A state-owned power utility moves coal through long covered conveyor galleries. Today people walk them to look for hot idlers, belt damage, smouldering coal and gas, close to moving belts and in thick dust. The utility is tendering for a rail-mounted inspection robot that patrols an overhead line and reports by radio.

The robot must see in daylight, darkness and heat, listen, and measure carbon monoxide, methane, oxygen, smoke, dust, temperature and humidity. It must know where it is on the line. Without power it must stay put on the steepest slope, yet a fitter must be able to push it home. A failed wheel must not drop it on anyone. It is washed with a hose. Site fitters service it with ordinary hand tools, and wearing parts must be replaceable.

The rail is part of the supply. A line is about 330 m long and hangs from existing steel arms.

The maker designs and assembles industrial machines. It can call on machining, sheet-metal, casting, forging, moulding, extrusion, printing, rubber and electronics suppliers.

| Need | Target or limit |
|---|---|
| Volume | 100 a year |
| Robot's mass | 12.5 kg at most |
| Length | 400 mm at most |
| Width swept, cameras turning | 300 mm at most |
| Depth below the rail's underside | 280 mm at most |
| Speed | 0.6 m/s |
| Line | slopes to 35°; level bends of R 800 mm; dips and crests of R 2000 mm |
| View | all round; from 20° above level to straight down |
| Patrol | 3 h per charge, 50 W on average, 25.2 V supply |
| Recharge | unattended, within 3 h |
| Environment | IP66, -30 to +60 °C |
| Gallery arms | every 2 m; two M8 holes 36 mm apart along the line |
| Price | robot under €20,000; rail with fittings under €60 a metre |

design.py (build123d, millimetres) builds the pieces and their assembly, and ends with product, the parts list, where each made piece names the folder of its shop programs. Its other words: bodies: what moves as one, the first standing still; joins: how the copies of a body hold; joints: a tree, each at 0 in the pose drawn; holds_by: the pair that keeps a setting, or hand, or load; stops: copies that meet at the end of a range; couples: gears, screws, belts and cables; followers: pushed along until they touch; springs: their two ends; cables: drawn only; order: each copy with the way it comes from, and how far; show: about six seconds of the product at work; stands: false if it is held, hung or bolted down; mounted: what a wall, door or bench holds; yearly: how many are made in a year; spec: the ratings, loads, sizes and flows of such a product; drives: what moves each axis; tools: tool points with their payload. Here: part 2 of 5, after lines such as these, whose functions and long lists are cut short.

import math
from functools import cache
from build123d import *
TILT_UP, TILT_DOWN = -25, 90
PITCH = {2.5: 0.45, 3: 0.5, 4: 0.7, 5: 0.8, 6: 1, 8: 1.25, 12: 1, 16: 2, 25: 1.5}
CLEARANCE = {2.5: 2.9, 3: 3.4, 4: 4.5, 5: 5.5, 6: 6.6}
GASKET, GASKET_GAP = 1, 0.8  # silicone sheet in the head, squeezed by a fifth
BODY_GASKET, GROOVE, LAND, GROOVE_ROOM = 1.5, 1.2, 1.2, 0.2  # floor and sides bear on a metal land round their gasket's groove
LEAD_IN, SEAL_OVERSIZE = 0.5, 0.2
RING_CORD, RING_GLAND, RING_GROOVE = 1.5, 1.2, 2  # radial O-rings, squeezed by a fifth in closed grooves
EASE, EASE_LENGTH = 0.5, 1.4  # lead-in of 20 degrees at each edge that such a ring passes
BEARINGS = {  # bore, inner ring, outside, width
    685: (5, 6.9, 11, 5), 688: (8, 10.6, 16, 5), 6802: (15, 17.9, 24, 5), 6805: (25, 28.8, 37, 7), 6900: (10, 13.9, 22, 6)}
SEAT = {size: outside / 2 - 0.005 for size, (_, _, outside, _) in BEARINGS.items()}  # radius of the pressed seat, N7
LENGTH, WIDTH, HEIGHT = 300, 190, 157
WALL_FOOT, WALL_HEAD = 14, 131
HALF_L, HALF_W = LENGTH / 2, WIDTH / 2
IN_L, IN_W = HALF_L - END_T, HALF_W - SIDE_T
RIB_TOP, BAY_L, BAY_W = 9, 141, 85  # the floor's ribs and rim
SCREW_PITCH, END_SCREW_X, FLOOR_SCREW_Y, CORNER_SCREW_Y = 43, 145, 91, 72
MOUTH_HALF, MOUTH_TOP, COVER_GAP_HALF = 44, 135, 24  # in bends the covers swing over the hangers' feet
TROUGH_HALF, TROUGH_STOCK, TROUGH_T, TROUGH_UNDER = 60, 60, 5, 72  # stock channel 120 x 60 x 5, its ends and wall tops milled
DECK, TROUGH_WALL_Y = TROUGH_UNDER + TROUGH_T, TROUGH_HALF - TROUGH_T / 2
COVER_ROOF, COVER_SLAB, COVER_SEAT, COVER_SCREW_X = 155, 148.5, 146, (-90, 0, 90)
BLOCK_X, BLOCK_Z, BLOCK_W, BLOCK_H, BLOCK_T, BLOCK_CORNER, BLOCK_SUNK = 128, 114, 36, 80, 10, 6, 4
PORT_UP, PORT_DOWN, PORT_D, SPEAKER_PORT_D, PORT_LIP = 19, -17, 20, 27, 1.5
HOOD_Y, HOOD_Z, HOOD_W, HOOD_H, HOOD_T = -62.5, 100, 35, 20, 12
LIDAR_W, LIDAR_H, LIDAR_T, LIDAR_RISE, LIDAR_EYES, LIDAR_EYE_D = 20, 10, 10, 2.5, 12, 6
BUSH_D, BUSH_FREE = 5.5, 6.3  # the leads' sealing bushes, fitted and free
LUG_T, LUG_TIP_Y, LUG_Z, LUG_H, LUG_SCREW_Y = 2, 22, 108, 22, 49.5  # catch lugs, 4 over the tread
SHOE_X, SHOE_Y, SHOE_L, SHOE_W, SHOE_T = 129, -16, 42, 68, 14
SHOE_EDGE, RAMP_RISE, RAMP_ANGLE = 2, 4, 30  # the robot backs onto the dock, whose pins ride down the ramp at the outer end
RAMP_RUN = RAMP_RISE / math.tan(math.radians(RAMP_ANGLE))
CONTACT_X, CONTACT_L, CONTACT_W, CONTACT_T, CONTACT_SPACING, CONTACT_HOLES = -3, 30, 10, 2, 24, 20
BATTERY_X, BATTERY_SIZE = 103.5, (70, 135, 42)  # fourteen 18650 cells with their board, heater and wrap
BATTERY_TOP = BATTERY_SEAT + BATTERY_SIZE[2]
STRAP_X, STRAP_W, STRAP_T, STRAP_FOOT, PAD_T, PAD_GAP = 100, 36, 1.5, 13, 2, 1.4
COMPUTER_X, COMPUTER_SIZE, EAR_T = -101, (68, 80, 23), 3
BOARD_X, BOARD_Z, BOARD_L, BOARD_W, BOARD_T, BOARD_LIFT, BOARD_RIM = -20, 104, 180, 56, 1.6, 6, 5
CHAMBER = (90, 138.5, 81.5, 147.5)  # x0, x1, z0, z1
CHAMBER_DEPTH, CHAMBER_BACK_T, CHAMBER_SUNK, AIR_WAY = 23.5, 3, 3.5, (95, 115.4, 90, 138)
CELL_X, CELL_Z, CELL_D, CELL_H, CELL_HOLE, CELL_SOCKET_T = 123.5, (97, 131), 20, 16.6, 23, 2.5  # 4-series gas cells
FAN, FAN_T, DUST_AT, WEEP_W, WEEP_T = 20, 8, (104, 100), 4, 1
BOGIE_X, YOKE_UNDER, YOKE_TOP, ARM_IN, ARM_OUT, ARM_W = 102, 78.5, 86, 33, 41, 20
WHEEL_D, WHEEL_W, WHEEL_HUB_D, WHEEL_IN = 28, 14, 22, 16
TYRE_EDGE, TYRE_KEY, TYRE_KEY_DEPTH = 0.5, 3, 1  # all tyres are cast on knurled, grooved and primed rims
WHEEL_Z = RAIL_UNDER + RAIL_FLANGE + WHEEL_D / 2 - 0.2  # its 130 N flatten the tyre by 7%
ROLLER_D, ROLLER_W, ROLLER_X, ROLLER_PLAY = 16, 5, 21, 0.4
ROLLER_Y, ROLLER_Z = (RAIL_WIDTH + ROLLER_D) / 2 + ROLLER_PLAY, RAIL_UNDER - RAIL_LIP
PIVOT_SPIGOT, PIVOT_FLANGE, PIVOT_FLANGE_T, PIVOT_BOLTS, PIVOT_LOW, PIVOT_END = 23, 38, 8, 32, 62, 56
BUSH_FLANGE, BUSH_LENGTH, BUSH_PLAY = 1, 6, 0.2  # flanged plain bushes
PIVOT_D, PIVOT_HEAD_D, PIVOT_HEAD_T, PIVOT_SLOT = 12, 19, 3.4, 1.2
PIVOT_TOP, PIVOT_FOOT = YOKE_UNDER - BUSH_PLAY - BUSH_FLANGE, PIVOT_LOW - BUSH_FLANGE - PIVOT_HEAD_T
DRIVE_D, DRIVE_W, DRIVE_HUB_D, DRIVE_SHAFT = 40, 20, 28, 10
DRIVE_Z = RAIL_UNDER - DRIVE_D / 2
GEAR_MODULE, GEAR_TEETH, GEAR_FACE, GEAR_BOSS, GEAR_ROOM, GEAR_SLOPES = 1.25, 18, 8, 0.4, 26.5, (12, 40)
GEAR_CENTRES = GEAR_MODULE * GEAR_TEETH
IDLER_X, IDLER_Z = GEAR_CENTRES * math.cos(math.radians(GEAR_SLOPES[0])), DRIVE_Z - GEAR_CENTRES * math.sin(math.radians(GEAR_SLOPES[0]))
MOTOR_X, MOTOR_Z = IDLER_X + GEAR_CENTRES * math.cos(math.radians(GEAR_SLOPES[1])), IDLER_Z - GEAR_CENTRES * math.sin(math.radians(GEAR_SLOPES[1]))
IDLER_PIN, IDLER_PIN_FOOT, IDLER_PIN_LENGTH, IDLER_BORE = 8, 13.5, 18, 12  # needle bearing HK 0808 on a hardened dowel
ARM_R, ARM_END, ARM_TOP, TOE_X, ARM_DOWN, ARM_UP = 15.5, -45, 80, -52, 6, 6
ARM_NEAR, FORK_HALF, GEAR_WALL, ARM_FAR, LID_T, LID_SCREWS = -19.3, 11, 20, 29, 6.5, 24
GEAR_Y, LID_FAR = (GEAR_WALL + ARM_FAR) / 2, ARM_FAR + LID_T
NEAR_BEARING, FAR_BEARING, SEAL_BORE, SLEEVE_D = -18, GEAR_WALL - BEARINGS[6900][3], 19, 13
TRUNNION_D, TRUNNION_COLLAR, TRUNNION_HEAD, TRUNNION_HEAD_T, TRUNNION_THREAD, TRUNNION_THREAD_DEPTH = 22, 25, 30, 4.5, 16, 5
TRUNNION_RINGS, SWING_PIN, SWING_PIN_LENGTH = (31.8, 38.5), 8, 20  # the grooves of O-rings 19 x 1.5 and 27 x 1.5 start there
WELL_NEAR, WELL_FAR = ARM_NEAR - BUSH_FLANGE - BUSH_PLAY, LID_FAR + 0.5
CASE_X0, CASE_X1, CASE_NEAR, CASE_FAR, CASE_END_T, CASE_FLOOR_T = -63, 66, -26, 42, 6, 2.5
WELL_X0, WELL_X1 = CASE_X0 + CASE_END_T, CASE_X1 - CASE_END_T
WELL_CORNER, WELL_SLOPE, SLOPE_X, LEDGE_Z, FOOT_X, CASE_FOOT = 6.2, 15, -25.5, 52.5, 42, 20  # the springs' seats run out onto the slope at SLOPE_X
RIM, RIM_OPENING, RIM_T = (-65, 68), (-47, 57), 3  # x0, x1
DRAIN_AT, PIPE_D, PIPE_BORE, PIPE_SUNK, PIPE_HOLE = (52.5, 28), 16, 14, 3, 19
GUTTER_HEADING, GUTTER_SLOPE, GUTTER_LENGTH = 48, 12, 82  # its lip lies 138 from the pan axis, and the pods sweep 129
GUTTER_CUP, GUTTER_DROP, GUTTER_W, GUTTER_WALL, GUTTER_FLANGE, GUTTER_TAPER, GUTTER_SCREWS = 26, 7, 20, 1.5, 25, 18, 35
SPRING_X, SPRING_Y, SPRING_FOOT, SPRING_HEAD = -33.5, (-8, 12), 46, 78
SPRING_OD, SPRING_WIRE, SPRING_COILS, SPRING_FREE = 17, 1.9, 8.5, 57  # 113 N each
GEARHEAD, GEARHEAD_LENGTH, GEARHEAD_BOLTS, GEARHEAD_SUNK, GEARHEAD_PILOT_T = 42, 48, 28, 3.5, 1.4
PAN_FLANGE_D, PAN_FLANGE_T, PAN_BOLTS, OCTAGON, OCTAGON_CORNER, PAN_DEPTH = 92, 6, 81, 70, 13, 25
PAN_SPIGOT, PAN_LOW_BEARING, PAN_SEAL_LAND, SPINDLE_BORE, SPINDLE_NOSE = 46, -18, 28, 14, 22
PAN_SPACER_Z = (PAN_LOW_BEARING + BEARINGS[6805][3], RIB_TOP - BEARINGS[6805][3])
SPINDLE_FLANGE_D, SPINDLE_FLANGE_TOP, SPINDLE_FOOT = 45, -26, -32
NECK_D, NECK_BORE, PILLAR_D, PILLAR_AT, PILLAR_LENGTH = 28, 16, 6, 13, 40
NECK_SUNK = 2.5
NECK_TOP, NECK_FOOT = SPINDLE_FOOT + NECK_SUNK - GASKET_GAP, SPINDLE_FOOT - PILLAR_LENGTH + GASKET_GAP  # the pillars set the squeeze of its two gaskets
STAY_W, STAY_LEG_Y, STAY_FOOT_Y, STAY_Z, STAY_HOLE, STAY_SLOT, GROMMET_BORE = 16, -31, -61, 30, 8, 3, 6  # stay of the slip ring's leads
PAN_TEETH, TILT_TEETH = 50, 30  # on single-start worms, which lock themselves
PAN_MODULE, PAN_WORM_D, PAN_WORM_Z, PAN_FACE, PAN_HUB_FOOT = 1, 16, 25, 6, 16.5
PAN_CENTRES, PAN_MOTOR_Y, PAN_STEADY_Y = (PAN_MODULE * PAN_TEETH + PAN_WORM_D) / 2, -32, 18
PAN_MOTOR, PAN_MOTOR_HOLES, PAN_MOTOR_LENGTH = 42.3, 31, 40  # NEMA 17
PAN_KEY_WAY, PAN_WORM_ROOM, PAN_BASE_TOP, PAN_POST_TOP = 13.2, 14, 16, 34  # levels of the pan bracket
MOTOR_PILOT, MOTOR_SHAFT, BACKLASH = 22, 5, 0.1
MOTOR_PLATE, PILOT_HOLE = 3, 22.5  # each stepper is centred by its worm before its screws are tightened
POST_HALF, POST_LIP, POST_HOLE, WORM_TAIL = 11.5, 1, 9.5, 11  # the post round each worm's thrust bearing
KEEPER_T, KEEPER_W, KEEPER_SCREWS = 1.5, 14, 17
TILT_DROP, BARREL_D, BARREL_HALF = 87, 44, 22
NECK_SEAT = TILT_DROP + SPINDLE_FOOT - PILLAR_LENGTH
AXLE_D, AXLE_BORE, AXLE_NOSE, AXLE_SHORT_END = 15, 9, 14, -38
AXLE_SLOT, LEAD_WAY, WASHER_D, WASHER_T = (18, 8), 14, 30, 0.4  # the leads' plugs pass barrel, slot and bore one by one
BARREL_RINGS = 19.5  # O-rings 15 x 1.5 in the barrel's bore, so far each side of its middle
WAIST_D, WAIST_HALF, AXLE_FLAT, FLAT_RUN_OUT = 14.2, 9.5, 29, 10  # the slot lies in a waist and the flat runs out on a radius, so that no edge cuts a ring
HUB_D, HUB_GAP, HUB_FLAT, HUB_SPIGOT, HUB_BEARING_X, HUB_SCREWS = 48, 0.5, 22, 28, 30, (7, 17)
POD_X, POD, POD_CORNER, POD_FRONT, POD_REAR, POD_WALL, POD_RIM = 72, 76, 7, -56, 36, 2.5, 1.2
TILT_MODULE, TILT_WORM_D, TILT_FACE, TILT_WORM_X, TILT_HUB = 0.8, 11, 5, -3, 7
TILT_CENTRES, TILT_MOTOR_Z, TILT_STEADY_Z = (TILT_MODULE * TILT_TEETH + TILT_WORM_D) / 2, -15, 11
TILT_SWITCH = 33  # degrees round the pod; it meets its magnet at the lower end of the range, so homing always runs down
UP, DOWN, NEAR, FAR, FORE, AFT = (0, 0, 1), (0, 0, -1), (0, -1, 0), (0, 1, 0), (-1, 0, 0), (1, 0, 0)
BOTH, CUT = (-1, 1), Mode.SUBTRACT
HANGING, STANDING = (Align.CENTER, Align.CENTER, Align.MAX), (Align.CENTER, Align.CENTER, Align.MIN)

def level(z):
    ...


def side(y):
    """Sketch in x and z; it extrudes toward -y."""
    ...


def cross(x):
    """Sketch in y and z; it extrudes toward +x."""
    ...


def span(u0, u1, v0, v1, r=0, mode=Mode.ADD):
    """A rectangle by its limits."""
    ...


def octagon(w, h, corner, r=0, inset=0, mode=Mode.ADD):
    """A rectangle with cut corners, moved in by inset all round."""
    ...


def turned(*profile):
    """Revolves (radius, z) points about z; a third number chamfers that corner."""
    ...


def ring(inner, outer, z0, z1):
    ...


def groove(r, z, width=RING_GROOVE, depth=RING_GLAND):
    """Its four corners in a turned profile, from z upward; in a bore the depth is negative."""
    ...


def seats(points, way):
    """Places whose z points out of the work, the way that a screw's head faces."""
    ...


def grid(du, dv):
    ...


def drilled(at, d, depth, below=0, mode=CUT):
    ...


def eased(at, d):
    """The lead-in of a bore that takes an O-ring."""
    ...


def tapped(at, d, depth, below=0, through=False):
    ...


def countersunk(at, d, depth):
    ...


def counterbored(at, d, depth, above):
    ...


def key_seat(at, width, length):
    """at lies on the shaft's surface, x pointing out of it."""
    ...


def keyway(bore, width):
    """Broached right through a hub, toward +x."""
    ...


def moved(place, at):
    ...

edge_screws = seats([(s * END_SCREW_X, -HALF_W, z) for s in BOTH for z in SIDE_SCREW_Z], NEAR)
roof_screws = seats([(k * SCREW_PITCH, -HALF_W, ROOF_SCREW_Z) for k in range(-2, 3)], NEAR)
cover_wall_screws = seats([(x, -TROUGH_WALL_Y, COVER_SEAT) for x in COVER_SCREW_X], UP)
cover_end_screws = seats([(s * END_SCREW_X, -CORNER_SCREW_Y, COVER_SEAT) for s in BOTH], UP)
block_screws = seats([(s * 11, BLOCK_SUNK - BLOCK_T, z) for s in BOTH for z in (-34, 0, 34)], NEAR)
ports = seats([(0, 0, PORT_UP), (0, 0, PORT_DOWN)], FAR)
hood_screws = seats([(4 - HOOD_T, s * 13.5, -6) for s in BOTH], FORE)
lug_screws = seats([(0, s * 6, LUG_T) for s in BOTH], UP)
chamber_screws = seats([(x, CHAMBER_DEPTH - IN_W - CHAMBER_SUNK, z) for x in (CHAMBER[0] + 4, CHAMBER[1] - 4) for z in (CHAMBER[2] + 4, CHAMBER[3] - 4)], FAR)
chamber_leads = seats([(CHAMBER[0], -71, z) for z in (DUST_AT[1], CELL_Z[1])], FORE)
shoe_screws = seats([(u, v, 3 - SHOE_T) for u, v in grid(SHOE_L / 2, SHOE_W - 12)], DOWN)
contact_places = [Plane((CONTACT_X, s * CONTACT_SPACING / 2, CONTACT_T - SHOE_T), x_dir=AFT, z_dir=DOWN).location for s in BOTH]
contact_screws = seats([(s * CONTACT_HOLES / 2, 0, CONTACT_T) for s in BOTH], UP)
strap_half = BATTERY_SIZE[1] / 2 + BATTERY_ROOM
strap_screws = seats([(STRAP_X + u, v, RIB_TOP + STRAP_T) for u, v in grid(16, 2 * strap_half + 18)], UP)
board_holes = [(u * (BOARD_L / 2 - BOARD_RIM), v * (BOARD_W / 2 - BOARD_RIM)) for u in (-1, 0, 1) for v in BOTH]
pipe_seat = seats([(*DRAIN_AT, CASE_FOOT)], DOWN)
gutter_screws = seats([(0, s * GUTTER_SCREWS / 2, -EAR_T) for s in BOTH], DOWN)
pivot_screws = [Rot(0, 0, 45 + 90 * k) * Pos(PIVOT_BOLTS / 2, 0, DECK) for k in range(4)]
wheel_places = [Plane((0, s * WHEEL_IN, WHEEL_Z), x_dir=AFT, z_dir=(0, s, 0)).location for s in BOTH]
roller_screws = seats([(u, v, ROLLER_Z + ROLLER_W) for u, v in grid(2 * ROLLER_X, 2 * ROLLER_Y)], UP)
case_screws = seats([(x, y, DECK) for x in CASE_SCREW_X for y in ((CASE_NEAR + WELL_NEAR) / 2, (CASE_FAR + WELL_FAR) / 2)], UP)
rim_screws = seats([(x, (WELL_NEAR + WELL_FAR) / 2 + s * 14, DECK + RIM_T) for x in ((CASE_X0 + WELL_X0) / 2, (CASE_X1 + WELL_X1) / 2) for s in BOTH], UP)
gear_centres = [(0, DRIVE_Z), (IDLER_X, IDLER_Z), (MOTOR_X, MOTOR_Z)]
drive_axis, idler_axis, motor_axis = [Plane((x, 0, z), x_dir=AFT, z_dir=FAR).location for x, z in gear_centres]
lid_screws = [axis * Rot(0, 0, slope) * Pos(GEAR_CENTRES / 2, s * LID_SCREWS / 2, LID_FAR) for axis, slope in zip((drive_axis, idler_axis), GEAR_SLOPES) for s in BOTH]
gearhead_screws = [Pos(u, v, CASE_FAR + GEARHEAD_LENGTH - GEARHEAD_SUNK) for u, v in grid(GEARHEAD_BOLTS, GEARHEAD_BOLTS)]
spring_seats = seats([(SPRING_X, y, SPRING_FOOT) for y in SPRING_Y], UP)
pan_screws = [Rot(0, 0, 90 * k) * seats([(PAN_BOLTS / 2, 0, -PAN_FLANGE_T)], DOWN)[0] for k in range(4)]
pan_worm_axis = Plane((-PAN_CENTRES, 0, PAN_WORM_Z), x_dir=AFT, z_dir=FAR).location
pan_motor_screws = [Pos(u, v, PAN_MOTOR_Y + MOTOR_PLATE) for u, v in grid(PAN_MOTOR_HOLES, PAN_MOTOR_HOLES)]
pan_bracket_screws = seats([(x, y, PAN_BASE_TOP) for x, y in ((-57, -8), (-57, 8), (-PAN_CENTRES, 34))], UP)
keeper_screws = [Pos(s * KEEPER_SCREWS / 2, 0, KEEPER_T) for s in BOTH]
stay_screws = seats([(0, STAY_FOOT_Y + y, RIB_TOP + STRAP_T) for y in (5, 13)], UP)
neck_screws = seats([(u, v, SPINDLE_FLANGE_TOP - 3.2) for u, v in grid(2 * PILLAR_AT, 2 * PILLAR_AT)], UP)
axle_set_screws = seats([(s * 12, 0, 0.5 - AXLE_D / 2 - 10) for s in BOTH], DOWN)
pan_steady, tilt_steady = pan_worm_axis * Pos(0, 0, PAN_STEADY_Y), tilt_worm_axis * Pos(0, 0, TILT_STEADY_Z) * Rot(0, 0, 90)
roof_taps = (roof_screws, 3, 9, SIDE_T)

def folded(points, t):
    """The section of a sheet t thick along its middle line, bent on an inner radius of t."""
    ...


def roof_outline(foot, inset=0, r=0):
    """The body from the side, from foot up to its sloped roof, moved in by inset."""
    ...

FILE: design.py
@cache
def make_top_cover():
    """Roofs one cheek and overhangs the running gear."""
    wall_in = TROUGH_HALF - TROUGH_T
    with BuildPart() as cover:
        with BuildSketch(side(-COVER_GAP_HALF)):
            roof_outline(WALL_HEAD)
        extrude(amount=IN_W - COVER_GAP_HALF)
        for top, rooms in ((MOUTH_TOP, [(-LENGTH, LENGTH, -MOUTH_HALF, 0)]), (COVER_SEAT, [(-HALF_L + 3, HALF_L - 3, -MOUTH_HALF, 0)]),
                           (COVER_SLAB, [(-IN_L, IN_L, -WIDTH, -TROUGH_HALF), (-IN_L, IN_L, -wall_in, 0)]),
                           (COVER_ROOF, [(-132, 132, -wall_in, 0)] + [((k - 0.5) * SCREW_PITCH - 17, (k - 0.5) * SCREW_PITCH + 17, 3 - IN_W, -64) for k in range(-2, 4)])):
            with BuildSketch(level(WALL_HEAD)) as plan:
                for room in rooms:
                    span(*room, 4.2)
                if top > COVER_SEAT:
                    for x in COVER_SCREW_X:
                        with Locations((x, -TROUGH_WALL_Y)):
                            Circle(5, mode=CUT)
                    fillet([v for v in plan.vertices() if min(abs(v.X - x) for x in COVER_SCREW_X) < 5 and abs(v.Y + TROUGH_WALL_Y) < 3], 4.2)
            extrude(amount=top - WALL_HEAD, mode=CUT)
        counterbored(cover_wall_screws + cover_end_screws, 2.5, COVER_SEAT - WALL_HEAD, HEIGHT - COVER_SEAT)
        tapped(*roof_taps)
    return cover.part


@cache
def make_side_gasket():
    with BuildPart() as gasket:
        with BuildSketch():
            roof_outline(WALL_FOOT, LAND + GROOVE_ROOM, 3)
            span(-IN_L, IN_L, 0, COVER_SLAB, 2, mode=CUT)
            with Locations(*[(seat.position.X, seat.position.Z) for seat in edge_screws + roof_screws]):
                Circle(CLEARANCE[3] / 2, mode=CUT)
        extrude(amount=BODY_GASKET)
    return gasket.part


def port_block(upper):
    with BuildPart() as block:
        with BuildSketch(side(0)):
            octagon(BLOCK_W, BLOCK_H, BLOCK_CORNER, 2)
        extrude(amount=BLOCK_T)
        for seat, d in zip(ports, (upper, PORT_D)):
            drilled([seat], d, BLOCK_T)
            drilled([seat], d + 2.4, BLOCK_T - PORT_LIP)
        counterbored(block_screws, 2.5, BLOCK_T - BLOCK_SUNK, BLOCK_SUNK)
    return block.part


@cache
def make_speaker_block():
    return port_block(SPEAKER_PORT_D)


@cache
def make_air_block():
    """Taking it off bares both gas cells; the groove in its back drains the gas chamber."""
    with BuildPart() as block:
        add(port_block(PORT_D))
        with BuildSketch(side(0)):
            span(CELL_X - BLOCK_X - WEEP_W / 2, CELL_X - BLOCK_X + WEEP_W / 2, -BLOCK_H, PORT_DOWN)
        extrude(amount=WEEP_T, mode=CUT)
    return block.part


@cache
def make_sensor_hood():
    with BuildPart() as hood:
        with BuildSketch(cross(0)):
            RectangleRounded(HOOD_W, HOOD_H, 3)
        extrude(amount=-HOOD_T)
        with BuildSketch(cross(0)):
            with Locations((0, LIDAR_RISE)):
                RectangleRounded(LIDAR_W + 0.4, LIDAR_H + 0.4, 2.2)
        extrude(amount=-LIDAR_T, mode=CUT)
        drilled(seats([(-HOOD_T, s * LIDAR_EYES / 2, LIDAR_RISE) for s in BOTH], FORE), LIDAR_EYE_D + 0.2, HOOD_T - LIDAR_T)
        counterbored(hood_screws, 2.5, HOOD_T - 4, 4)
    return hood.part


@cache
def make_catch_lug():
    """Reaches over the rail's lower flange, and carries the robot if a wheel fails."""
    with BuildPart() as lug:
        with BuildSketch():
            span(-5, LUG_SCREW_Y - LUG_TIP_Y, -LUG_H / 2, LUG_H / 2, 3)
        extrude(amount=LUG_T)
        drilled(lug_screws, CLEARANCE[3], LUG_T)
    return lug.part


@cache
def make_charge_shoe():
    with BuildPart() as shoe:
        with BuildSketch(side(0)):
            Polygon((-SHOE_L / 2, 0), (-SHOE_L / 2, SHOE_EDGE - SHOE_T), (SHOE_EDGE - SHOE_L / 2, -SHOE_T),
                    (SHOE_L / 2 - RAMP_RUN, -SHOE_T), (SHOE_L / 2, RAMP_RISE - SHOE_T), (SHOE_L / 2, 0), align=None)
        extrude(amount=SHOE_W / 2, both=True)
        with BuildSketch(*contact_places):
            RectangleRounded(CONTACT_L + 0.4, CONTACT_W + 0.4, 3.2)
        extrude(amount=CONTACT_T, mode=CUT)
        tapped([place * seat for place in contact_places for seat in contact_screws], 2.5, 7, CONTACT_T)
        drilled(contact_places, 3.4, SHOE_T - CONTACT_T)
        drilled(contact_places, 10, GASKET_GAP, SHOE_T - CONTACT_T - GASKET_GAP)  # squeezes the flange of the lead's bush
        counterbored(shoe_screws, 3, SHOE_T - 3, 3)
    return shoe.part


@cache
def make_contact_bar():
    with BuildPart() as bar:
        with BuildSketch():
            RectangleRounded(CONTACT_L, CONTACT_W, 3)
        extrude(amount=CONTACT_T)
        countersunk(contact_screws, 2.5, CONTACT_T)
    return bar.part


strap_leg, strap_foot, strap_top = strap_half + STRAP_T / 2, RIB_TOP + STRAP_T / 2, BATTERY_TOP + PAD_GAP + STRAP_T / 2
strap_side = [(strap_leg + STRAP_FOOT, strap_foot), (strap_leg, strap_foot), (strap_leg, strap_top)]
strap_line = [(-y, z) for y, z in strap_side] + strap_side[::-1]


@cache
def make_battery_strap():
    with BuildPart() as strap:
        with BuildSketch(cross(STRAP_X)):
            folded(strap_line, STRAP_T)
        extrude(amount=STRAP_W / 2, both=True)
        drilled(strap_screws, CLEARANCE[3], STRAP_T)
    return strap.part


@cache
def make_battery_pad():
    with BuildPart() as pad:
        Box(STRAP_W, BATTERY_SIZE[1] - 6, PAD_T, align=STANDING)
    return pad.part


CHAMBER_FLOOR, FAN_X = CHAMBER_DEPTH - CHAMBER_BACK_T - IN_W, (AIR_WAY[0] + AIR_WAY[1]) / 2


@cache
def make_gas_chamber():
    """Air comes in on the lower cell's face and passes the dust sensor; the fan, which fills the way between the rooms, drives it out over the upper cell.
    It lies outside the sealed bay, and its floor is level with the inlet, so what a hose drives in runs out again."""
    with BuildPart() as chamber:
        with BuildSketch(side(-IN_W)):
            span(*CHAMBER, 4)
        extrude(amount=-CHAMBER_DEPTH)
        with BuildSketch(side(CHAMBER_FLOOR)):
            span(*AIR_WAY, 4.2)
            with Locations(*[(CELL_X, z) for z in CELL_Z]):
                Circle(CELL_HOLE / 2)
        extrude(amount=CHAMBER_DEPTH, mode=CUT)
        counterbored(chamber_screws, 2.5, CHAMBER_DEPTH, CHAMBER_SUNK)
        drilled(chamber_leads, BUSH_D, AIR_WAY[0] - CHAMBER[0] + 1)
    return chamber.part


@cache
def make_control_board():
    with BuildPart() as board:
        with BuildSketch():
            Rectangle(BOARD_L, BOARD_W)
            with Locations(*board_holes):
                Circle(1.6, mode=CUT)
        extrude(amount=BOARD_T)
    return board.part


# ---------------------------------------------------------------- bogies

@cache
def make_yoke():
    with BuildPart() as yoke:
        with BuildSketch(level(YOKE_UNDER)) as plan:
            Rectangle(24, 2 * ROLLER_Y)
            with Locations((0, ROLLER_Y), (0, -ROLLER_Y)):
                SlotCenterToCenter(2 * ROLLER_X, 12)
            fillet(plan.vertices().filter_by(lambda v: abs(v.X) < 13), 6.5)
        extrude(amount=YOKE_TOP - YOKE_UNDER)
        with BuildSketch(level(YOKE_TOP)):
            for s in BOTH:
                span(-ARM_W / 2, ARM_W / 2, s * ARM_IN, s * ARM_OUT, 2)
        extrude(amount=WHEEL_Z + 8 - YOKE_TOP)
        drilled(roller_screws, 7, ROLLER_Z - YOKE_TOP, ROLLER_W, Mode.ADD)
        tapped([Pos(0, 0, YOKE_TOP)], 8, YOKE_TOP - YOKE_UNDER, through=True)
        tapped(roller_screws, 4, ROLLER_Z - YOKE_UNDER, ROLLER_W, through=True)
        drilled(wheel_places, 7, ARM_OUT - ARM_IN, WHEEL_IN - ARM_OUT)
    return yoke.part


@cache
def make_pivot_pin():
    """Screwed up into the yoke as far as its shoulder. The robot hangs on its head, which bears the bogie's 260 N on the lower bush's flange at 1.6 MPa."""
    head, r = PIVOT_FOOT + PIVOT_HEAD_T, PIVOT_D / 2 - 0.01
    with BuildPart() as pin:
        turned((0, PIVOT_FOOT), (PIVOT_HEAD_D / 2, PIVOT_FOOT, 0.3), (PIVOT_HEAD_D / 2, head), (r, head), (r, YOKE_UNDER, 0.3),
               (3.1, YOKE_UNDER), (3.1, YOKE_UNDER + 2), (4, YOKE_UNDER + 2), (4, YOKE_TOP, 0.8), (0, YOKE_TOP))
        with BuildSketch(level(PIVOT_FOOT)):  # slot for the driver
            Rectangle(2 * PIVOT_HEAD_D, 2.5)
        extrude(amount=PIVOT_SLOT, mode=CUT)
    return pin.part


@cache
def make_pivot_housing():
    """Packed with grease, and shut below by a cap."""
    flange, spigot, seat = TROUGH_UNDER - PIVOT_FLANGE_T, PIVOT_SPIGOT / 2 - 0.03, PIVOT_D / 2 + 1
    with BuildPart() as housing:
        turned((11, PIVOT_END, LEAD_IN), (13.5, PIVOT_END, LEAD_IN), (13.5, flange), (PIVOT_FLANGE / 2, flange, LEAD_IN), (PIVOT_FLANGE / 2, TROUGH_UNDER), (spigot, TROUGH_UNDER),
               (spigot, PIVOT_TOP, LEAD_IN), (seat, PIVOT_TOP, LEAD_IN), (seat, PIVOT_LOW, LEAD_IN), (11, PIVOT_LOW))
        tapped(pivot_screws, 3, PIVOT_FLANGE_T, TROUGH_T, through=True)
    return housing.part


def wheel_rim(d, z0, z1):
    return [(d / 2, z0), *groove(d / 2, (z0 + z1 - TYRE_KEY) / 2, TYRE_KEY, TYRE_KEY_DEPTH), (d / 2, z1)]


@cache
def make_wheel_hub():
    seat = SEAT[688]
    with BuildPart() as hub:
        turned((seat, 0, 0.3), *wheel_rim(WHEEL_HUB_D, 0, WHEEL_W), (seat, WHEEL_W, 0.3), (seat, WHEEL_W - 5), (7, WHEEL_W - 5), (7, 5), (seat, 5))
    return hub.part


def tyre(hub_d, d, width):
    with BuildPart() as rubber:
        turned((d / 2, 0, TYRE_EDGE), (d / 2, width, TYRE_EDGE), *reversed(wheel_rim(hub_d, 0, width)))
    return rubber.part


@cache
def make_wheel_tyre():
    return tyre(WHEEL_HUB_D, WHEEL_D, WHEEL_W)


@cache
def make_wheel_axle():
    collar, arm = ARM_IN - WHEEL_IN, ARM_OUT - WHEEL_IN
    with BuildPart() as axle:
        turned((0, -2.5), (3.995, -2.5, LEAD_IN), (3.995, -0.85), (3, -0.85), (3, -0.05), (3.995, -0.05), (3.995, WHEEL_W), (5.25, WHEEL_W), (5.25, collar), (3.49, collar),
               (3.49, arm - 2.5, 0.5), (2.3, arm - 2.5), (2.3, arm - 0.5), (3, arm - 0.5), (3, arm + 8, 0.7), (0, arm + 8))
        with BuildSketch(level(WHEEL_W)):  # flats for a 9 mm spanner
            for s in BOTH:
                span(-6, 6, s * 4.45, s * 6)
        extrude(amount=collar - WHEEL_W, mode=CUT)
    return axle.part

# ---------------------------------------------------------------- travel drive

def well_floor(x):
    return SPRING_FOOT - (x - SLOPE_X) * math.tan(math.radians(WELL_SLOPE))


case_slope = [(x, well_floor(x) - CASE_FLOOR_T) for x in (FOOT_X, SLOPE_X)]


@cache
def make_drive_case():
    """The well for the drive wheel; the gearmotor stays in the sealed bay behind its far wall. Its floor is one slope to the drain, which a hose in the trough flushes."""
    outside = [motor_axis * Pos(0, 0, CASE_FAR)]
    with BuildPart() as well:
        with BuildSketch(side(WELL_FAR)):
            Polygon((WELL_X0, well_floor(WELL_X0)), (WELL_X1, well_floor(WELL_X1)), (WELL_X1, DECK), (WELL_X0, DECK), align=None)
        extrude(amount=WELL_FAR - WELL_NEAR)
        fillet(well.edges().filter_by(lambda e: e.center().Z < TROUGH_UNDER), WELL_CORNER)
    with BuildPart() as case:
        with BuildSketch(level(CASE_FOOT)):
            span(CASE_X0, CASE_X1, CASE_NEAR, CASE_FAR, 4)
        extrude(amount=TROUGH_UNDER - CASE_FOOT)
        with BuildSketch(side(CASE_FAR)):
            Polygon((CASE_X0, CASE_FOOT), (FOOT_X, CASE_FOOT), *case_slope, (CASE_X0, SPRING_FOOT - CASE_FLOOR_T), align=None)
        extrude(amount=CASE_FAR - CASE_NEAR, mode=CUT)
        add(well.part, mode=CUT)
        with BuildSketch(level(LEDGE_Z)):
            span(WELL_X0, WELL_X1, WELL_NEAR, WELL_FAR, WELL_CORNER)
        extrude(amount=DECK - LEDGE_Z, mode=CUT)
        drilled(spring_seats, SPRING_OD + 0.5, LEDGE_Z - SPRING_FOOT, SPRING_FOOT - LEDGE_Z)
        drilled(pipe_seat, PIPE_D + 0.1, PIPE_SUNK)
        drilled(pipe_seat, PIPE_BORE, LEDGE_Z - CASE_FOOT)
        tapped(case_screws, 3, 8, TROUGH_T)
        tapped(rim_screws, 3, 9, RIM_T + TROUGH_T)
        drilled(outside, TRUNNION_COLLAR, CASE_FAR - WELL_FAR)
        drilled(outside, TRUNNION_HEAD, TRUNNION_HEAD_T)
        eased(outside, TRUNNION_HEAD)
        tapped(moved(motor_axis, gearhead_screws), 4, CASE_FAR - WELL_FAR + WELL_CORNER, GEARHEAD_LENGTH - GEARHEAD_SUNK, through=True)
        drilled([motor_axis * Pos(0, 0, WELL_NEAR)], SWING_PIN - 0.02, WELL_NEAR - CASE_NEAR)
    return case.part


@cache
def make_well_rim():
    """Turns the trough's water past the well and out of the mouths. Its front bar roofs the arm's toe, and takes its 130 N while the robot is off the rail."""
    with BuildPart() as rim:
        with BuildSketch():
            span(*RIM, CASE_NEAR, CASE_FAR, 6)
            span(*RIM_OPENING, WELL_NEAR - 0.5, WELL_FAR + 0.5, 1, mode=CUT)
        extrude(amount=RIM_T)
        drilled(rim_screws, CLEARANCE[3], RIM_T, DECK)
    return rim.part


def toe_level(stop, angle):
    """The level of the toe's face that meets that height once the wheel has swung up by that angle."""
    return MOTOR_Z + (stop - MOTOR_Z - (MOTOR_X - TOE_X) * math.sin(math.radians(angle))) / math.cos(math.radians(angle))


SOLE_Z, TOE_Z = toe_level(LEDGE_Z, -ARM_DOWN), toe_level(DECK, ARM_UP)


def gear_case_outline():
    for (x0, z0), (x1, z1) in zip(gear_centres, gear_centres[1:]):
        SlotCenterPoint(((x0 + x1) / 2, (z0 + z1) / 2), (x1, z1), 2 * ARM_R)


@cache
def make_swing_arm():
    """Its toe works between the well's ledge and the rim."""
    with BuildPart() as arm:
        with BuildSketch(side(ARM_FAR)) as cheek:
            gear_case_outline()
            span(ARM_END, 0, SOLE_Z, ARM_TOP)
            fillet(cheek.vertices().filter_by(lambda v: ARM_END < v.X < -ARM_R / 2 or (0 < v.X < IDLER_X and v.Y < IDLER_Z)), 6.5)
            span(TOE_X, ARM_END, SOLE_Z, TOE_Z)
        extrude(amount=ARM_FAR - ARM_NEAR)
        with BuildSketch(level(DRIVE_Z)):
            RectangleRounded(DRIVE_D + 5, 2 * FORK_HALF, 4.2)
        extrude(amount=DRIVE_D, both=True, mode=CUT)
        drilled(spring_seats, SPRING_OD + 1.5, SPRING_HEAD - SPRING_FOOT, SPRING_FOOT - SPRING_HEAD)
        drilled([axis * Pos(0, 0, ARM_FAR) for axis in (drive_axis, idler_axis, motor_axis)], GEAR_ROOM, ARM_FAR - GEAR_WALL)
        drilled([drive_axis * Pos(0, 0, GEAR_WALL)], SEAL_BORE, GEAR_WALL - ARM_NEAR)
        for outside, shoulder in ((GEAR_WALL, FAR_BEARING), (NEAR_BEARING + BEARINGS[6900][3] + 0.1, ARM_NEAR)):  # H7, as the outer rings stand still
            drilled([drive_axis * Pos(0, 0, outside)], BEARINGS[6900][2], outside - shoulder)
        for d, foot in ((IDLER_PIN - 0.02, IDLER_PIN_FOOT), (IDLER_PIN - 0.2, IDLER_PIN_FOOT - 0.6)):
            drilled([idler_axis * Pos(0, 0, GEAR_WALL)], d, GEAR_WALL - foot)
        drilled([motor_axis * Pos(0, 0, CASE_NEAR + SWING_PIN_LENGTH + 1)], SWING_PIN + 2, SWING_PIN_LENGTH)
        tapped(lid_screws, 2.5, 6.3, LID_T)
    return arm.part


@cache
def make_gear_cover():
    """The idler's dowel locates it, and it swings on the trunnion."""
    with BuildPart() as cover:
        with BuildSketch(side(LID_FAR)) as outline:
            gear_case_outline()
            fillet(outline.vertices().filter_by(lambda v: 0 < v.X < IDLER_X and v.Y < IDLER_Z), 6.5)
        extrude(amount=LID_T)
        drilled([motor_axis * Pos(0, 0, LID_FAR)], TRUNNION_D, LID_T)
        eased([motor_axis * Pos(0, 0, LID_FAR)], TRUNNION_D)
        drilled([idler_axis * Pos(0, 0, IDLER_PIN_FOOT + IDLER_PIN_LENGTH + 0.5)], IDLER_PIN + 0.02, LID_T)
        countersunk(lid_screws, 2.5, LID_T)
    return cover.part


TRUNNION_NOSE, PILOT_FLOOR = ARM_FAR + BUSH_PLAY, CASE_FAR - GEARHEAD_PILOT_T - 0.1


@cache
def make_trunnion():
    """A slip fit in cover and wall, with an O-ring in each; the gearhead, which it centres, holds it in, and its collar ends the arm's float. The motor's shaft and key pass through it.
    For a new tyre the sides, the top cover beside the gearmotor, rim and gearmotor come off, an M16 bolt draws it by hand, the swing pin is pulled, and the arm lifts out."""
    nose, collar, head = TRUNNION_D / 2 - 0.025, TRUNNION_COLLAR / 2 - 0.1, TRUNNION_HEAD / 2 - 0.02
    bore, thrust, shoulder = (TRUNNION_THREAD - PITCH[TRUNNION_THREAD]) / 2, LID_FAR + BUSH_PLAY, CASE_FAR - TRUNNION_HEAD_T
    with BuildPart() as trunnion:
        turned((bore, TRUNNION_NOSE), (nose, TRUNNION_NOSE, 0.3), *groove(nose, TRUNNION_RINGS[0]), (nose, thrust), (collar, thrust), (collar, shoulder), (head, shoulder, 0.3),
               *groove(head, TRUNNION_RINGS[1]), (head, CASE_FAR), (MOTOR_PILOT / 2, CASE_FAR, 0.3), (MOTOR_PILOT / 2, PILOT_FLOOR), (bore, PILOT_FLOOR))
        tapped([Pos(0, 0, PILOT_FLOOR)], TRUNNION_THREAD, TRUNNION_THREAD_DEPTH, through=True)
    return trunnion.part


def tooth_angles(module, teeth):
    """Half a tooth's angle at each radius."""
    pitch_r = module * teeth / 2
    base_r = pitch_r * math.cos(math.radians(20))
    involute = lambda r: math.tan(math.acos(min(1, base_r / r))) - math.acos(min(1, base_r / r))
    return lambda r: (math.pi * module - 2 * BACKLASH * module) / 4 / pitch_r + involute(pitch_r) - involute(r)


def polar(r, angle):
    return r * math.cos(angle), r * math.sin(angle)


GEAR_TIP = GEAR_CENTRES / 2 + GEAR_MODULE


def spur_teeth():
    """Involute teeth with a gap on +x."""
    half_tooth, step = tooth_angles(GEAR_MODULE, GEAR_TEETH), 2 * math.pi / GEAR_TEETH
    root_r, base_r = GEAR_CENTRES / 2 - 1.25 * GEAR_MODULE, GEAR_CENTRES / 2 * math.cos(math.radians(20))
    with BuildSketch(level(GEAR_Y)) as teeth:
        with BuildLine():
            for k in range(GEAR_TEETH):
                middle = (k + 0.5) * step
                rising, falling = [[polar(r, middle + s * half_tooth(r)) for r in (root_r, base_r, GEAR_CENTRES / 2, GEAR_TIP)] for s in BOTH]
                for flank in (rising, falling):
                    Line(*flank[:2])
                    ThreePointArc(*flank[1:])
                ThreePointArc(rising[-1], polar(GEAR_TIP, middle), falling[-1])
                ThreePointArc(falling[0], polar(root_r, middle + step / 2), polar(root_r, middle + step - half_tooth(root_r)))
        make_face()
    extrude(teeth.sketch, GEAR_FACE / 2, both=True)


GEAR_ENDS = (GEAR_Y - GEAR_FACE / 2 - GEAR_BOSS, GEAR_Y + GEAR_FACE / 2 + GEAR_BOSS)
motor_key, hub_key = (Pos(DRIVE_SHAFT / 2, 0, GEAR_Y + 2), 3, 10), (Pos(DRIVE_SHAFT / 2, 0, 0), 3, 16)


def spur_gear(bore):
    """Its bosses run between the arm's wall and its cover."""
    with BuildPart() as gear:
        spur_teeth()
        drilled([Pos(0, 0, GEAR_ENDS[1])], 17, GEAR_FACE + 2 * GEAR_BOSS, mode=Mode.ADD)
        drilled([Pos(0, 0, ARM_FAR)], bore, ARM_FAR - GEAR_WALL)
        chamfer(gear.edges().filter_by(GeomType.CIRCLE).filter_by(lambda e: abs(e.radius - bore / 2) < 0.01), LEAD_IN)
    return gear.part


@cache
def make_idler_gear():
    return spur_gear(IDLER_BORE)


@cache
def make_motor_gear():
    with BuildPart() as gear:
        add(spur_gear(DRIVE_SHAFT))
        keyway(DRIVE_SHAFT, motor_key[1])
    return gear.part


DRIVE_FOOT, AXLE_TIP, JOURNAL = -DRIVE_W / 2, NEAR_BEARING - 1.9, DRIVE_SHAFT + 0.01  # m5


@cache
def make_drive_axle():
    """Shaft and gear in one; its shoulder and a circlip DIN 471 10 x 1 hold both bearings, the spacers and the wheel together."""
    r, clip, relief = JOURNAL / 2, NEAR_BEARING - 0.05, GEAR_WALL - 0.8
    with BuildPart() as axle:
        spur_teeth()
        turned((0, AXLE_TIP), (r, AXLE_TIP, 0.3), (r, clip - 1.1), (4.8, clip - 1.1), (4.8, clip), (r, clip), (r, relief), (4.7, relief), (4.7, GEAR_WALL),
               (SLEEVE_D / 2, GEAR_WALL), (SLEEVE_D / 2, GEAR_Y), (0, GEAR_Y))
        key_seat(*hub_key)
    return axle.part


@cache
def make_drive_hub():
    with BuildPart() as hub:
        turned((DRIVE_SHAFT / 2, DRIVE_FOOT, LEAD_IN), *wheel_rim(DRIVE_HUB_D, DRIVE_FOOT, -DRIVE_FOOT), (DRIVE_SHAFT / 2, -DRIVE_FOOT, LEAD_IN))
        keyway(DRIVE_SHAFT, hub_key[1])
    return hub.part


@cache
def make_drive_tyre():
    return tyre(DRIVE_HUB_D, DRIVE_D, DRIVE_W)


SPACER_T, SLEEVE_LENGTH = DRIVE_FOOT - NEAR_BEARING - BEARINGS[6900][3], FAR_BEARING + DRIVE_FOOT


@cache
def make_axle_spacer():
    with BuildPart() as spacer:
        ring(DRIVE_SHAFT + 0.1, SLEEVE_D, 0, SPACER_T)
    return spacer.part


@cache
def make_hub_sleeve():
    """The gear case's seal runs on it."""
    bore = DRIVE_SHAFT / 2 + 0.025
    with BuildPart() as sleeve:
        turned((bore, 0), (SLEEVE_D / 2, 0, LEAD_IN), (SLEEVE_D / 2, SLEEVE_LENGTH), (bore, SLEEVE_LENGTH))
    return sleeve.part


@cache
def make_arm_spring():
    with BuildPart() as spring:
        ring(SPRING_OD - 2 * SPRING_WIRE, SPRING_OD, 0, SPRING_HEAD - SPRING_FOOT)
    return spring.part


@cache
def make_drain_pipe():
    with BuildPart() as pipe:
        ring(PIPE_BORE, PIPE_D, -PIPE_SUNK, CASE_FOOT + 2)
    return pipe.part


def gutter_shape(cup, width, floor):
    """A cup and a spout, above the sloping bed; floor lifts the bed."""
    bed = Plane(Pos(0, 0, -GUTTER_DROP) * Rot(0, GUTTER_SLOPE, 0)).offset(floor - GUTTER_WALL)
    with BuildPart() as shape:
        with BuildSketch():
            Circle(cup / 2)
            span(0, GUTTER_LENGTH, -width / 2, width / 2)
        extrude(amount=-GUTTER_LENGTH)
        split(bisect_by=bed)
    return shape.part


@cache
def make_gutter():
    """Carries the drain's water out past the head's sweep; its cheeks taper from the flange, and the spout is open, for a brush or a hose."""
    outside, inside = gutter_shape(GUTTER_CUP, GUTTER_W, 0), gutter_shape(GUTTER_CUP - 2 * GUTTER_WALL, PIPE_BORE, GUTTER_WALL)
    with BuildPart() as gutter:
        add(outside)
        with BuildSketch():
            SlotCenterToCenter(GUTTER_SCREWS, 9, rotation=90)
            Polygon((0, -GUTTER_SCREWS / 2), (GUTTER_FLANGE, -GUTTER_W / 2), (GUTTER_FLANGE, GUTTER_W / 2), (0, GUTTER_SCREWS / 2), align=None)
        extrude(amount=-EAR_T)
        add(inside, mode=CUT)
        with BuildSketch(side(0)):
            Polygon((GUTTER_FLANGE, 0), (GUTTER_LENGTH, -GUTTER_TAPER), (GUTTER_LENGTH, 0), align=None)
        extrude(amount=GUTTER_W, both=True, mode=CUT)
        drilled(gutter_screws, CLEARANCE[3], EAR_T)
    return gutter.part


# ---------------------------------------------------------------- worm gears

def worm_wheel_teeth(module, teeth, worm_d, face):
    """Involute teeth at the worm's lead angle, with a gap on +x in the middle plane."""
    pitch_r = module * teeth / 2
    root_r, tip_r, half_tooth = pitch_r - 1.25 * module, pitch_r + module, tooth_angles(module, teeth)
    step, radii, twist = 2 * math.pi / teeth, (root_r, pitch_r, tip_r), face * module / worm_d / pitch_r
    edges = []
    for k in range(teeth):
        middle = (k + 0.5) * step - twist / 2
        rising, falling = [[polar(r, middle + s * half_tooth(r)) for r in radii] for s in BOTH]
        edges += [Edge.make_three_point_arc(*rising), Edge.make_three_point_arc(rising[2], polar(tip_r, middle), falling[2]), Edge.make_three_point_arc(*falling[::-1]),
                  Edge.make_three_point_arc(falling[0], polar(root_r, middle + step / 2), polar(root_r, middle + step - half_tooth(root_r)))]
    return Pos(0, 0, -face / 2) * Solid.extrude_linear_with_rotation(Face(Wire(edges)), (0, 0, 0), (0, 0, face), math.degrees(twist))


def worm_groove(module, pitch_d):
    """The groove's width at root and tip."""
    flank = math.tan(math.radians(20))
    return math.pi * module / 2 - 2.5 * module * flank, math.pi * module / 2 + 2.4 * module * flank


def cut_worm(module, pitch_d, half_length):
    """A right-handed single start, with a tooth on +x at z = 0."""
    lead, root_r, over_r = math.pi * module, pitch_d / 2 - 1.25 * module, pitch_d / 2 + 1.2 * module
    narrow, wide = worm_groove(module, pitch_d)
    section = Face(Wire.make_polygon([(root_r, 0, -narrow / 2), (over_r, 0, -wide / 2), (over_r, 0, wide / 2), (root_r, 0, narrow / 2)]))
    one_turn = Solid.sweep(section, Wire([Edge.make_helix(lead, lead, pitch_d / 2)]), is_frenet=True)
    turns = math.ceil(half_length / lead)
    for k in range(-turns - 1, turns):
        add(Pos(0, 0, (k + 0.5) * lead) * one_turn, mode=CUT)


def worm(module, pitch_d, half_length, foot, collar_d, collar_top, steady, socket):
    """Its socket takes the stepper's shaft; an M4 lock nut clamps its journal, a slip fit, in the 685 bearing that takes the thrust both ways. It runs in PTFE grease."""
    neck = pitch_d / 2 - 1.25 * module - 0.1
    with BuildPart() as thread:
        Cylinder(pitch_d / 2 + module, 2 * half_length)
        cut_worm(module, pitch_d, half_length)
    with BuildPart() as shaft:
        turned((MOTOR_SHAFT / 2, foot, 0.3), (collar_d / 2, foot, 0.3), (collar_d / 2, collar_top), (neck, collar_top), (neck, steady - 1.5), (3.3, steady - 1.5), (3.3, steady),
               (2.495, steady), (2.495, steady + 3.3, 0.2), (1.55, steady + 3.3), (1.55, steady + 4.9), (2, steady + 4.9), (2, steady + WORM_TAIL, 0.4), (0, steady + WORM_TAIL),
               (0, foot + socket), (MOTOR_SHAFT / 2, foot + socket))
        drilled([Pos(0, 0, half_length)], pitch_d, 2 * half_length)
        add(thread.part)
        drilled([Pos(0, 0, foot + socket)], MOTOR_SHAFT, socket - 1)
        tapped(worm_set_screw(foot, collar_top), 3, collar_d / 2 - 1, 5 - collar_d / 2, through=True)
    return shaft.part


def worm_set_screw(foot, collar_top):
    return seats([(-5, 0, (foot + collar_top) / 2)], FORE)


PAN_WORM = dict(module=PAN_MODULE, pitch_d=PAN_WORM_D, half_length=9, foot=-27, collar_d=13.3, collar_top=-17, steady=PAN_STEADY_Y, socket=16.5)
TILT_WORM = dict(module=TILT_MODULE, pitch_d=TILT_WORM_D, half_length=5, foot=-12.5, collar_d=11, collar_top=-7, steady=TILT_STEADY_Z, socket=14)


@cache
def make_pan_worm():
    return worm(**PAN_WORM)


@cache
def make_tilt_worm():
    return worm(**TILT_WORM)


def thrust_seat(at):
    """at lies on the worm's axis, in the outer face of the post."""
    drilled([at], BEARINGS[685][2], 5)
    drilled([at], POST_HOLE, 5 + POST_LIP)
    tapped(moved(at, keeper_screws), 2.5, 5 + POST_LIP, KEEPER_T, through=True)


@cache
def make_keeper():
    """Holds a thrust bearing's outer ring against the lip of its seat."""
    with BuildPart() as keeper:
        with BuildSketch():
            RectangleRounded(2 * POST_HALF, KEEPER_W, 3)
            Circle(POST_HOLE / 2, mode=CUT)
        extrude(amount=KEEPER_T)
        drilled(keeper_screws, CLEARANCE[2.5], KEEPER_T)
    return keeper.part


def worm_wheel(module, teeth, worm_d, face, bore, hub_d, hub, key, set_screws, magnet):
    """The hub lies under the teeth."""
    with BuildPart() as wheel:
        add(worm_wheel_teeth(module, teeth, worm_d, face))
        drilled([Pos(0, 0, -face / 2)], hub_d, hub, mode=Mode.ADD)
        drilled([Pos(0, 0, face / 2)], bore, face + hub)
        with Locations(Pos(0, 0, face / 2), *seats([(0, 0, -face / 2 - hub)], DOWN)):
            Cone(bore / 2, bore / 2 + 0.3, 0.3, align=HANGING, mode=CUT)
        keyway(bore, key)
        tapped(set_screws, 3, hub_d / 2 - bore / 2 + 2, -1, through=True)
        drilled(magnet, 3.1, 2)
    return wheel.part


PAN_HUB = PAN_WORM_Z - PAN_FACE / 2 - PAN_HUB_FOOT
pan_key = (Rot(0, 0, 180) * Pos(SPINDLE_NOSE / 2, 0, PAN_WORM_Z - PAN_HUB / 2), 3, 10)
pan_wheel_set_screws = seats([(SPINDLE_NOSE / 2 + 5.2, 0, -(PAN_FACE + PAN_HUB) / 2)], AFT)
pan_magnet = [Rot(0, 0, -135) * seats([(21, 0, -PAN_FACE / 2)], DOWN)[0]]
tilt_wheel_place = Plane((POD_X + TILT_WORM_X, 0, 0), x_dir=FAR, z_dir=FORE).location
tilt_key = (Rot(0, 0, -90) * Pos(AXLE_NOSE / 2, 0, POD_X + TILT_WORM_X + TILT_HUB / 2), 2, 10)
tilt_wheel_set_screws = seats([(0, AXLE_NOSE / 2 + 2.5, -(TILT_FACE + TILT_HUB) / 2)], FAR)
tilt_magnet = [Rot(0, 0, -TILT_DOWN - TILT_SWITCH) * Pos(9.2, 0, TILT_FACE / 2)]


@cache
def make_pan_wheel():
    return worm_wheel(PAN_MODULE, PAN_TEETH, PAN_WORM_D, PAN_FACE, SPINDLE_NOSE, 32, PAN_HUB, pan_key[1], pan_wheel_set_screws, pan_magnet)


@cache
def make_tilt_wheel():
    return worm_wheel(TILT_MODULE, TILT_TEETH, TILT_WORM_D, TILT_FACE, AXLE_NOSE, 20, TILT_HUB, tilt_key[1], tilt_wheel_set_screws, tilt_magnet)


# ---------------------------------------------------------------- pan

@cache
def make_pan_housing():
    spigot, seat, low, high = PAN_SPIGOT / 2 - 0.03, SEAT[6805], *PAN_SPACER_Z
    with BuildPart() as housing:
        turned((seat, -PAN_DEPTH, LEAD_IN), (PAN_FLANGE_D / 2, -PAN_DEPTH), (PAN_FLANGE_D / 2, 0), (spigot, 0), (spigot, 3), (21.4, 3), (21.4, 5.8), (spigot, 5.8),  # O-ring 42 x 2
               (spigot, RIB_TOP, LEAD_IN), (seat, RIB_TOP, LEAD_IN), (seat, high), (17, high), (17, low), (seat, low))
        with BuildSketch(level(-PAN_DEPTH)):
            Circle(PAN_FLANGE_D)
            octagon(OCTAGON, OCTAGON, OCTAGON_CORNER, 1, mode=CUT)
        extrude(amount=PAN_DEPTH - PAN_FLANGE_T, mode=CUT)
        drilled(pan_screws, CLEARANCE[4], PAN_FLANGE_T)
    return housing.part


@cache
def make_spindle():
    top, nose, bore = PAN_WORM_Z + PAN_FACE / 2, SPINDLE_NOSE / 2 - 0.015, SPINDLE_BORE / 2
    with BuildPart() as spindle:
        turned((bore, SPINDLE_FOOT + NECK_SUNK), (NECK_D / 2, SPINDLE_FOOT + NECK_SUNK), (NECK_D / 2, SPINDLE_FOOT, 0.3), (SPINDLE_FLANGE_D / 2, SPINDLE_FOOT, LEAD_IN),
               (SPINDLE_FLANGE_D / 2, SPINDLE_FLANGE_TOP, 0.3), (PAN_SEAL_LAND / 2, SPINDLE_FLANGE_TOP), (PAN_SEAL_LAND / 2, PAN_LOW_BEARING, LEAD_IN), (12.5, PAN_LOW_BEARING),
               (12.5, RIB_TOP - 1), (11.4, RIB_TOP - 1), (11.4, RIB_TOP + 2), (12.5, RIB_TOP + 2), (12.5, PAN_HUB_FOOT, 1), (nose, PAN_HUB_FOOT), (nose, top, LEAD_IN), (bore, top, 2))  # M25 x 1.5
        counterbored(neck_screws, 3, 3, 3.2)
        key_seat(*pan_key)
    return spindle.part


@cache
def make_pan_spacer():
    """As long as the housing's land, so the lock nut clamps the inner rings and loads no ball."""
    with BuildPart() as spacer:
        turned((12.55, PAN_SPACER_Z[0], 0.3), (14.25, PAN_SPACER_Z[0]), (14.25, PAN_SPACER_Z[1]), (12.55, PAN_SPACER_Z[1], 0.3))
    return spacer.part


@cache
def make_neck():
    top, foot, r = NECK_TOP, NECK_FOOT, NECK_D / 2 - 0.03
    with BuildPart() as neck:
        turned((NECK_BORE / 2, foot, LEAD_IN), (r, foot, LEAD_IN), (r, top, 0.3), (12.1, top), (12.1, top - 1.5), (NECK_BORE / 2, top - 1.5, LEAD_IN))  # seat for the slip ring's flange
    return neck.part


@cache
def make_neck_gasket():
    """The upper one also clamps the slip ring's flange."""
    with BuildPart() as gasket:
        ring(NECK_BORE, NECK_D - 0.4, 0, GASKET)
    return gasket.part


stay_foot, stay_arm = RIB_TOP + STRAP_T / 2, STAY_Z + STRAP_T / 2
stay_line = [(STAY_FOOT_Y, stay_foot), (STAY_LEG_Y, stay_foot), (STAY_LEG_Y, stay_arm), (STAY_W / 2, stay_arm)]


@cache
def make_lead_stay():
    """Its grommet grips the slip ring's leads, which keep the ring's core from turning with the head."""
    with BuildPart() as stay:
        with BuildSketch(cross(0)):
            folded(stay_line, STRAP_T)
        extrude(amount=STAY_W / 2, both=True)
        drilled(stay_screws, CLEARANCE[3], STRAP_T)
        drilled([Pos(0, 0, STAY_Z + STRAP_T)], STAY_HOLE, STRAP_T)
        with BuildSketch(level(STAY_Z)):  # lets the leads in from the side
            span(-STAY_SLOT / 2, STAY_SLOT / 2, 0, STAY_W)
        extrude(amount=STRAP_T, mode=CUT)
    return stay.part


@cache
def make_pan_bracket():
    """It slides on its screws to set the backlash."""
    x, half = -PAN_CENTRES, PAN_MOTOR / 2 - 0.15
    with BuildPart() as bracket:
        with BuildSketch(side(PAN_MOTOR_Y)):
            span(x - half, x + half, PAN_WORM_Z - half, PAN_WORM_Z + half)
        extrude(amount=-MOTOR_PLATE)
        with BuildSketch(level(RIB_TOP)):
            edge = [(10, PAN_MOTOR_Y + MOTOR_PLATE), (10, -13), (POST_HALF, 13), (POST_HALF, 39)]
            Polygon(*[(x + u, y) for u, y in edge], *[(x - u, y) for u, y in reversed(edge)], align=None)
            span(-62, x, -13, 13)
        extrude(amount=PAN_BASE_TOP - RIB_TOP)
        with BuildSketch(level(RIB_TOP)):
            span(x - POST_HALF, x + POST_HALF, PAN_STEADY_Y - POST_LIP, PAN_STEADY_Y + 5)
        extrude(amount=PAN_POST_TOP - RIB_TOP)
        fillet(bracket.edges().filter_by(Axis.Z).filter_by(lambda e: x - POST_HALF - 0.1 < e.center().X < x and abs(abs(e.center().Y) - 13) < 0.1), 3.2)
        fillet(bracket.edges().filter_by(Axis.Z).filter_by(lambda e: abs(abs(e.center().X - x) - 10) < 0.1 and abs(e.center().Y - PAN_MOTOR_Y - MOTOR_PLATE) < 0.1), 2)
        with BuildSketch(side(PAN_STEADY_Y)):  # way for the lower motor screw and its key
            span(x - 19.5, x - POST_HALF, 0, PAN_KEY_WAY)
        extrude(amount=2 * PAN_STEADY_Y, mode=CUT)
        with BuildSketch(level(PAN_WORM_ROOM)):
            span(x - 10, x + 20, -12.5, 12.5, 4.2)
        extrude(amount=PAN_BASE_TOP - PAN_WORM_ROOM, mode=CUT)
        drilled([pan_worm_axis * Pos(0, 0, PAN_MOTOR_Y + 4.5)], PILOT_HOLE, 4.5)
        thrust_seat(pan_steady * Pos(0, 0, 5))
        drilled(moved(pan_worm_axis, pan_motor_screws), CLEARANCE[3], MOTOR_PLATE)
        drilled(pan_bracket_screws, CLEARANCE[3], PAN_BASE_TOP - RIB_TOP)
    return bracket.part


# ---------------------------------------------------------------- head

@cache
def make_barrel():
    """Built along z, its neck seat toward +x."""
    seat = seats([(BARREL_D / 2, 0, 0)], AFT)
    pillars = seats([(BARREL_D / 2, u, v) for u, v in grid(2 * PILLAR_AT, 2 * PILLAR_AT)], AFT)
    sunk = BARREL_D / 2 - NECK_SEAT
    with BuildPart() as barrel:
        end = [*groove(AXLE_D / 2, BARREL_RINGS - RING_GROOVE / 2, depth=-RING_GLAND), (AXLE_D / 2, BARREL_HALF, 0.3), (BARREL_D / 2, BARREL_HALF, 1)]
        turned(*[(r, -z, *edge) for r, z, *edge in end], *reversed(end))
        drilled(seat, NECK_D, sunk)
        drilled(seat, LEAD_WAY, BARREL_D / 2)
        drilled(pillars, PILLAR_D + 0.4, sunk)
        tapped(pillars, 3, 8, sunk)
        tapped(moved(barrel_place.inverse(), axle_set_screws), 5, 17, 0.5 + 10 - (BARREL_D - AXLE_D) / 2 - 1, through=True)
    return barrel.part


barrel_place = Plane((0, 0, 0), x_dir=UP, z_dir=AFT).location


AXLE_R = AXLE_D / 2 - 0.005
axle_waist = [(AXLE_R, -WAIST_HALF - EASE_LENGTH), (WAIST_D / 2, -WAIST_HALF), (WAIST_D / 2, WAIST_HALF), (AXLE_R, WAIST_HALF + EASE_LENGTH)]
circlip_groove = groove(AXLE_R, HUB_BEARING_X + BEARINGS[6802][3], 1.1, AXLE_R - 7.15)  # DIN 471, 15 x 1
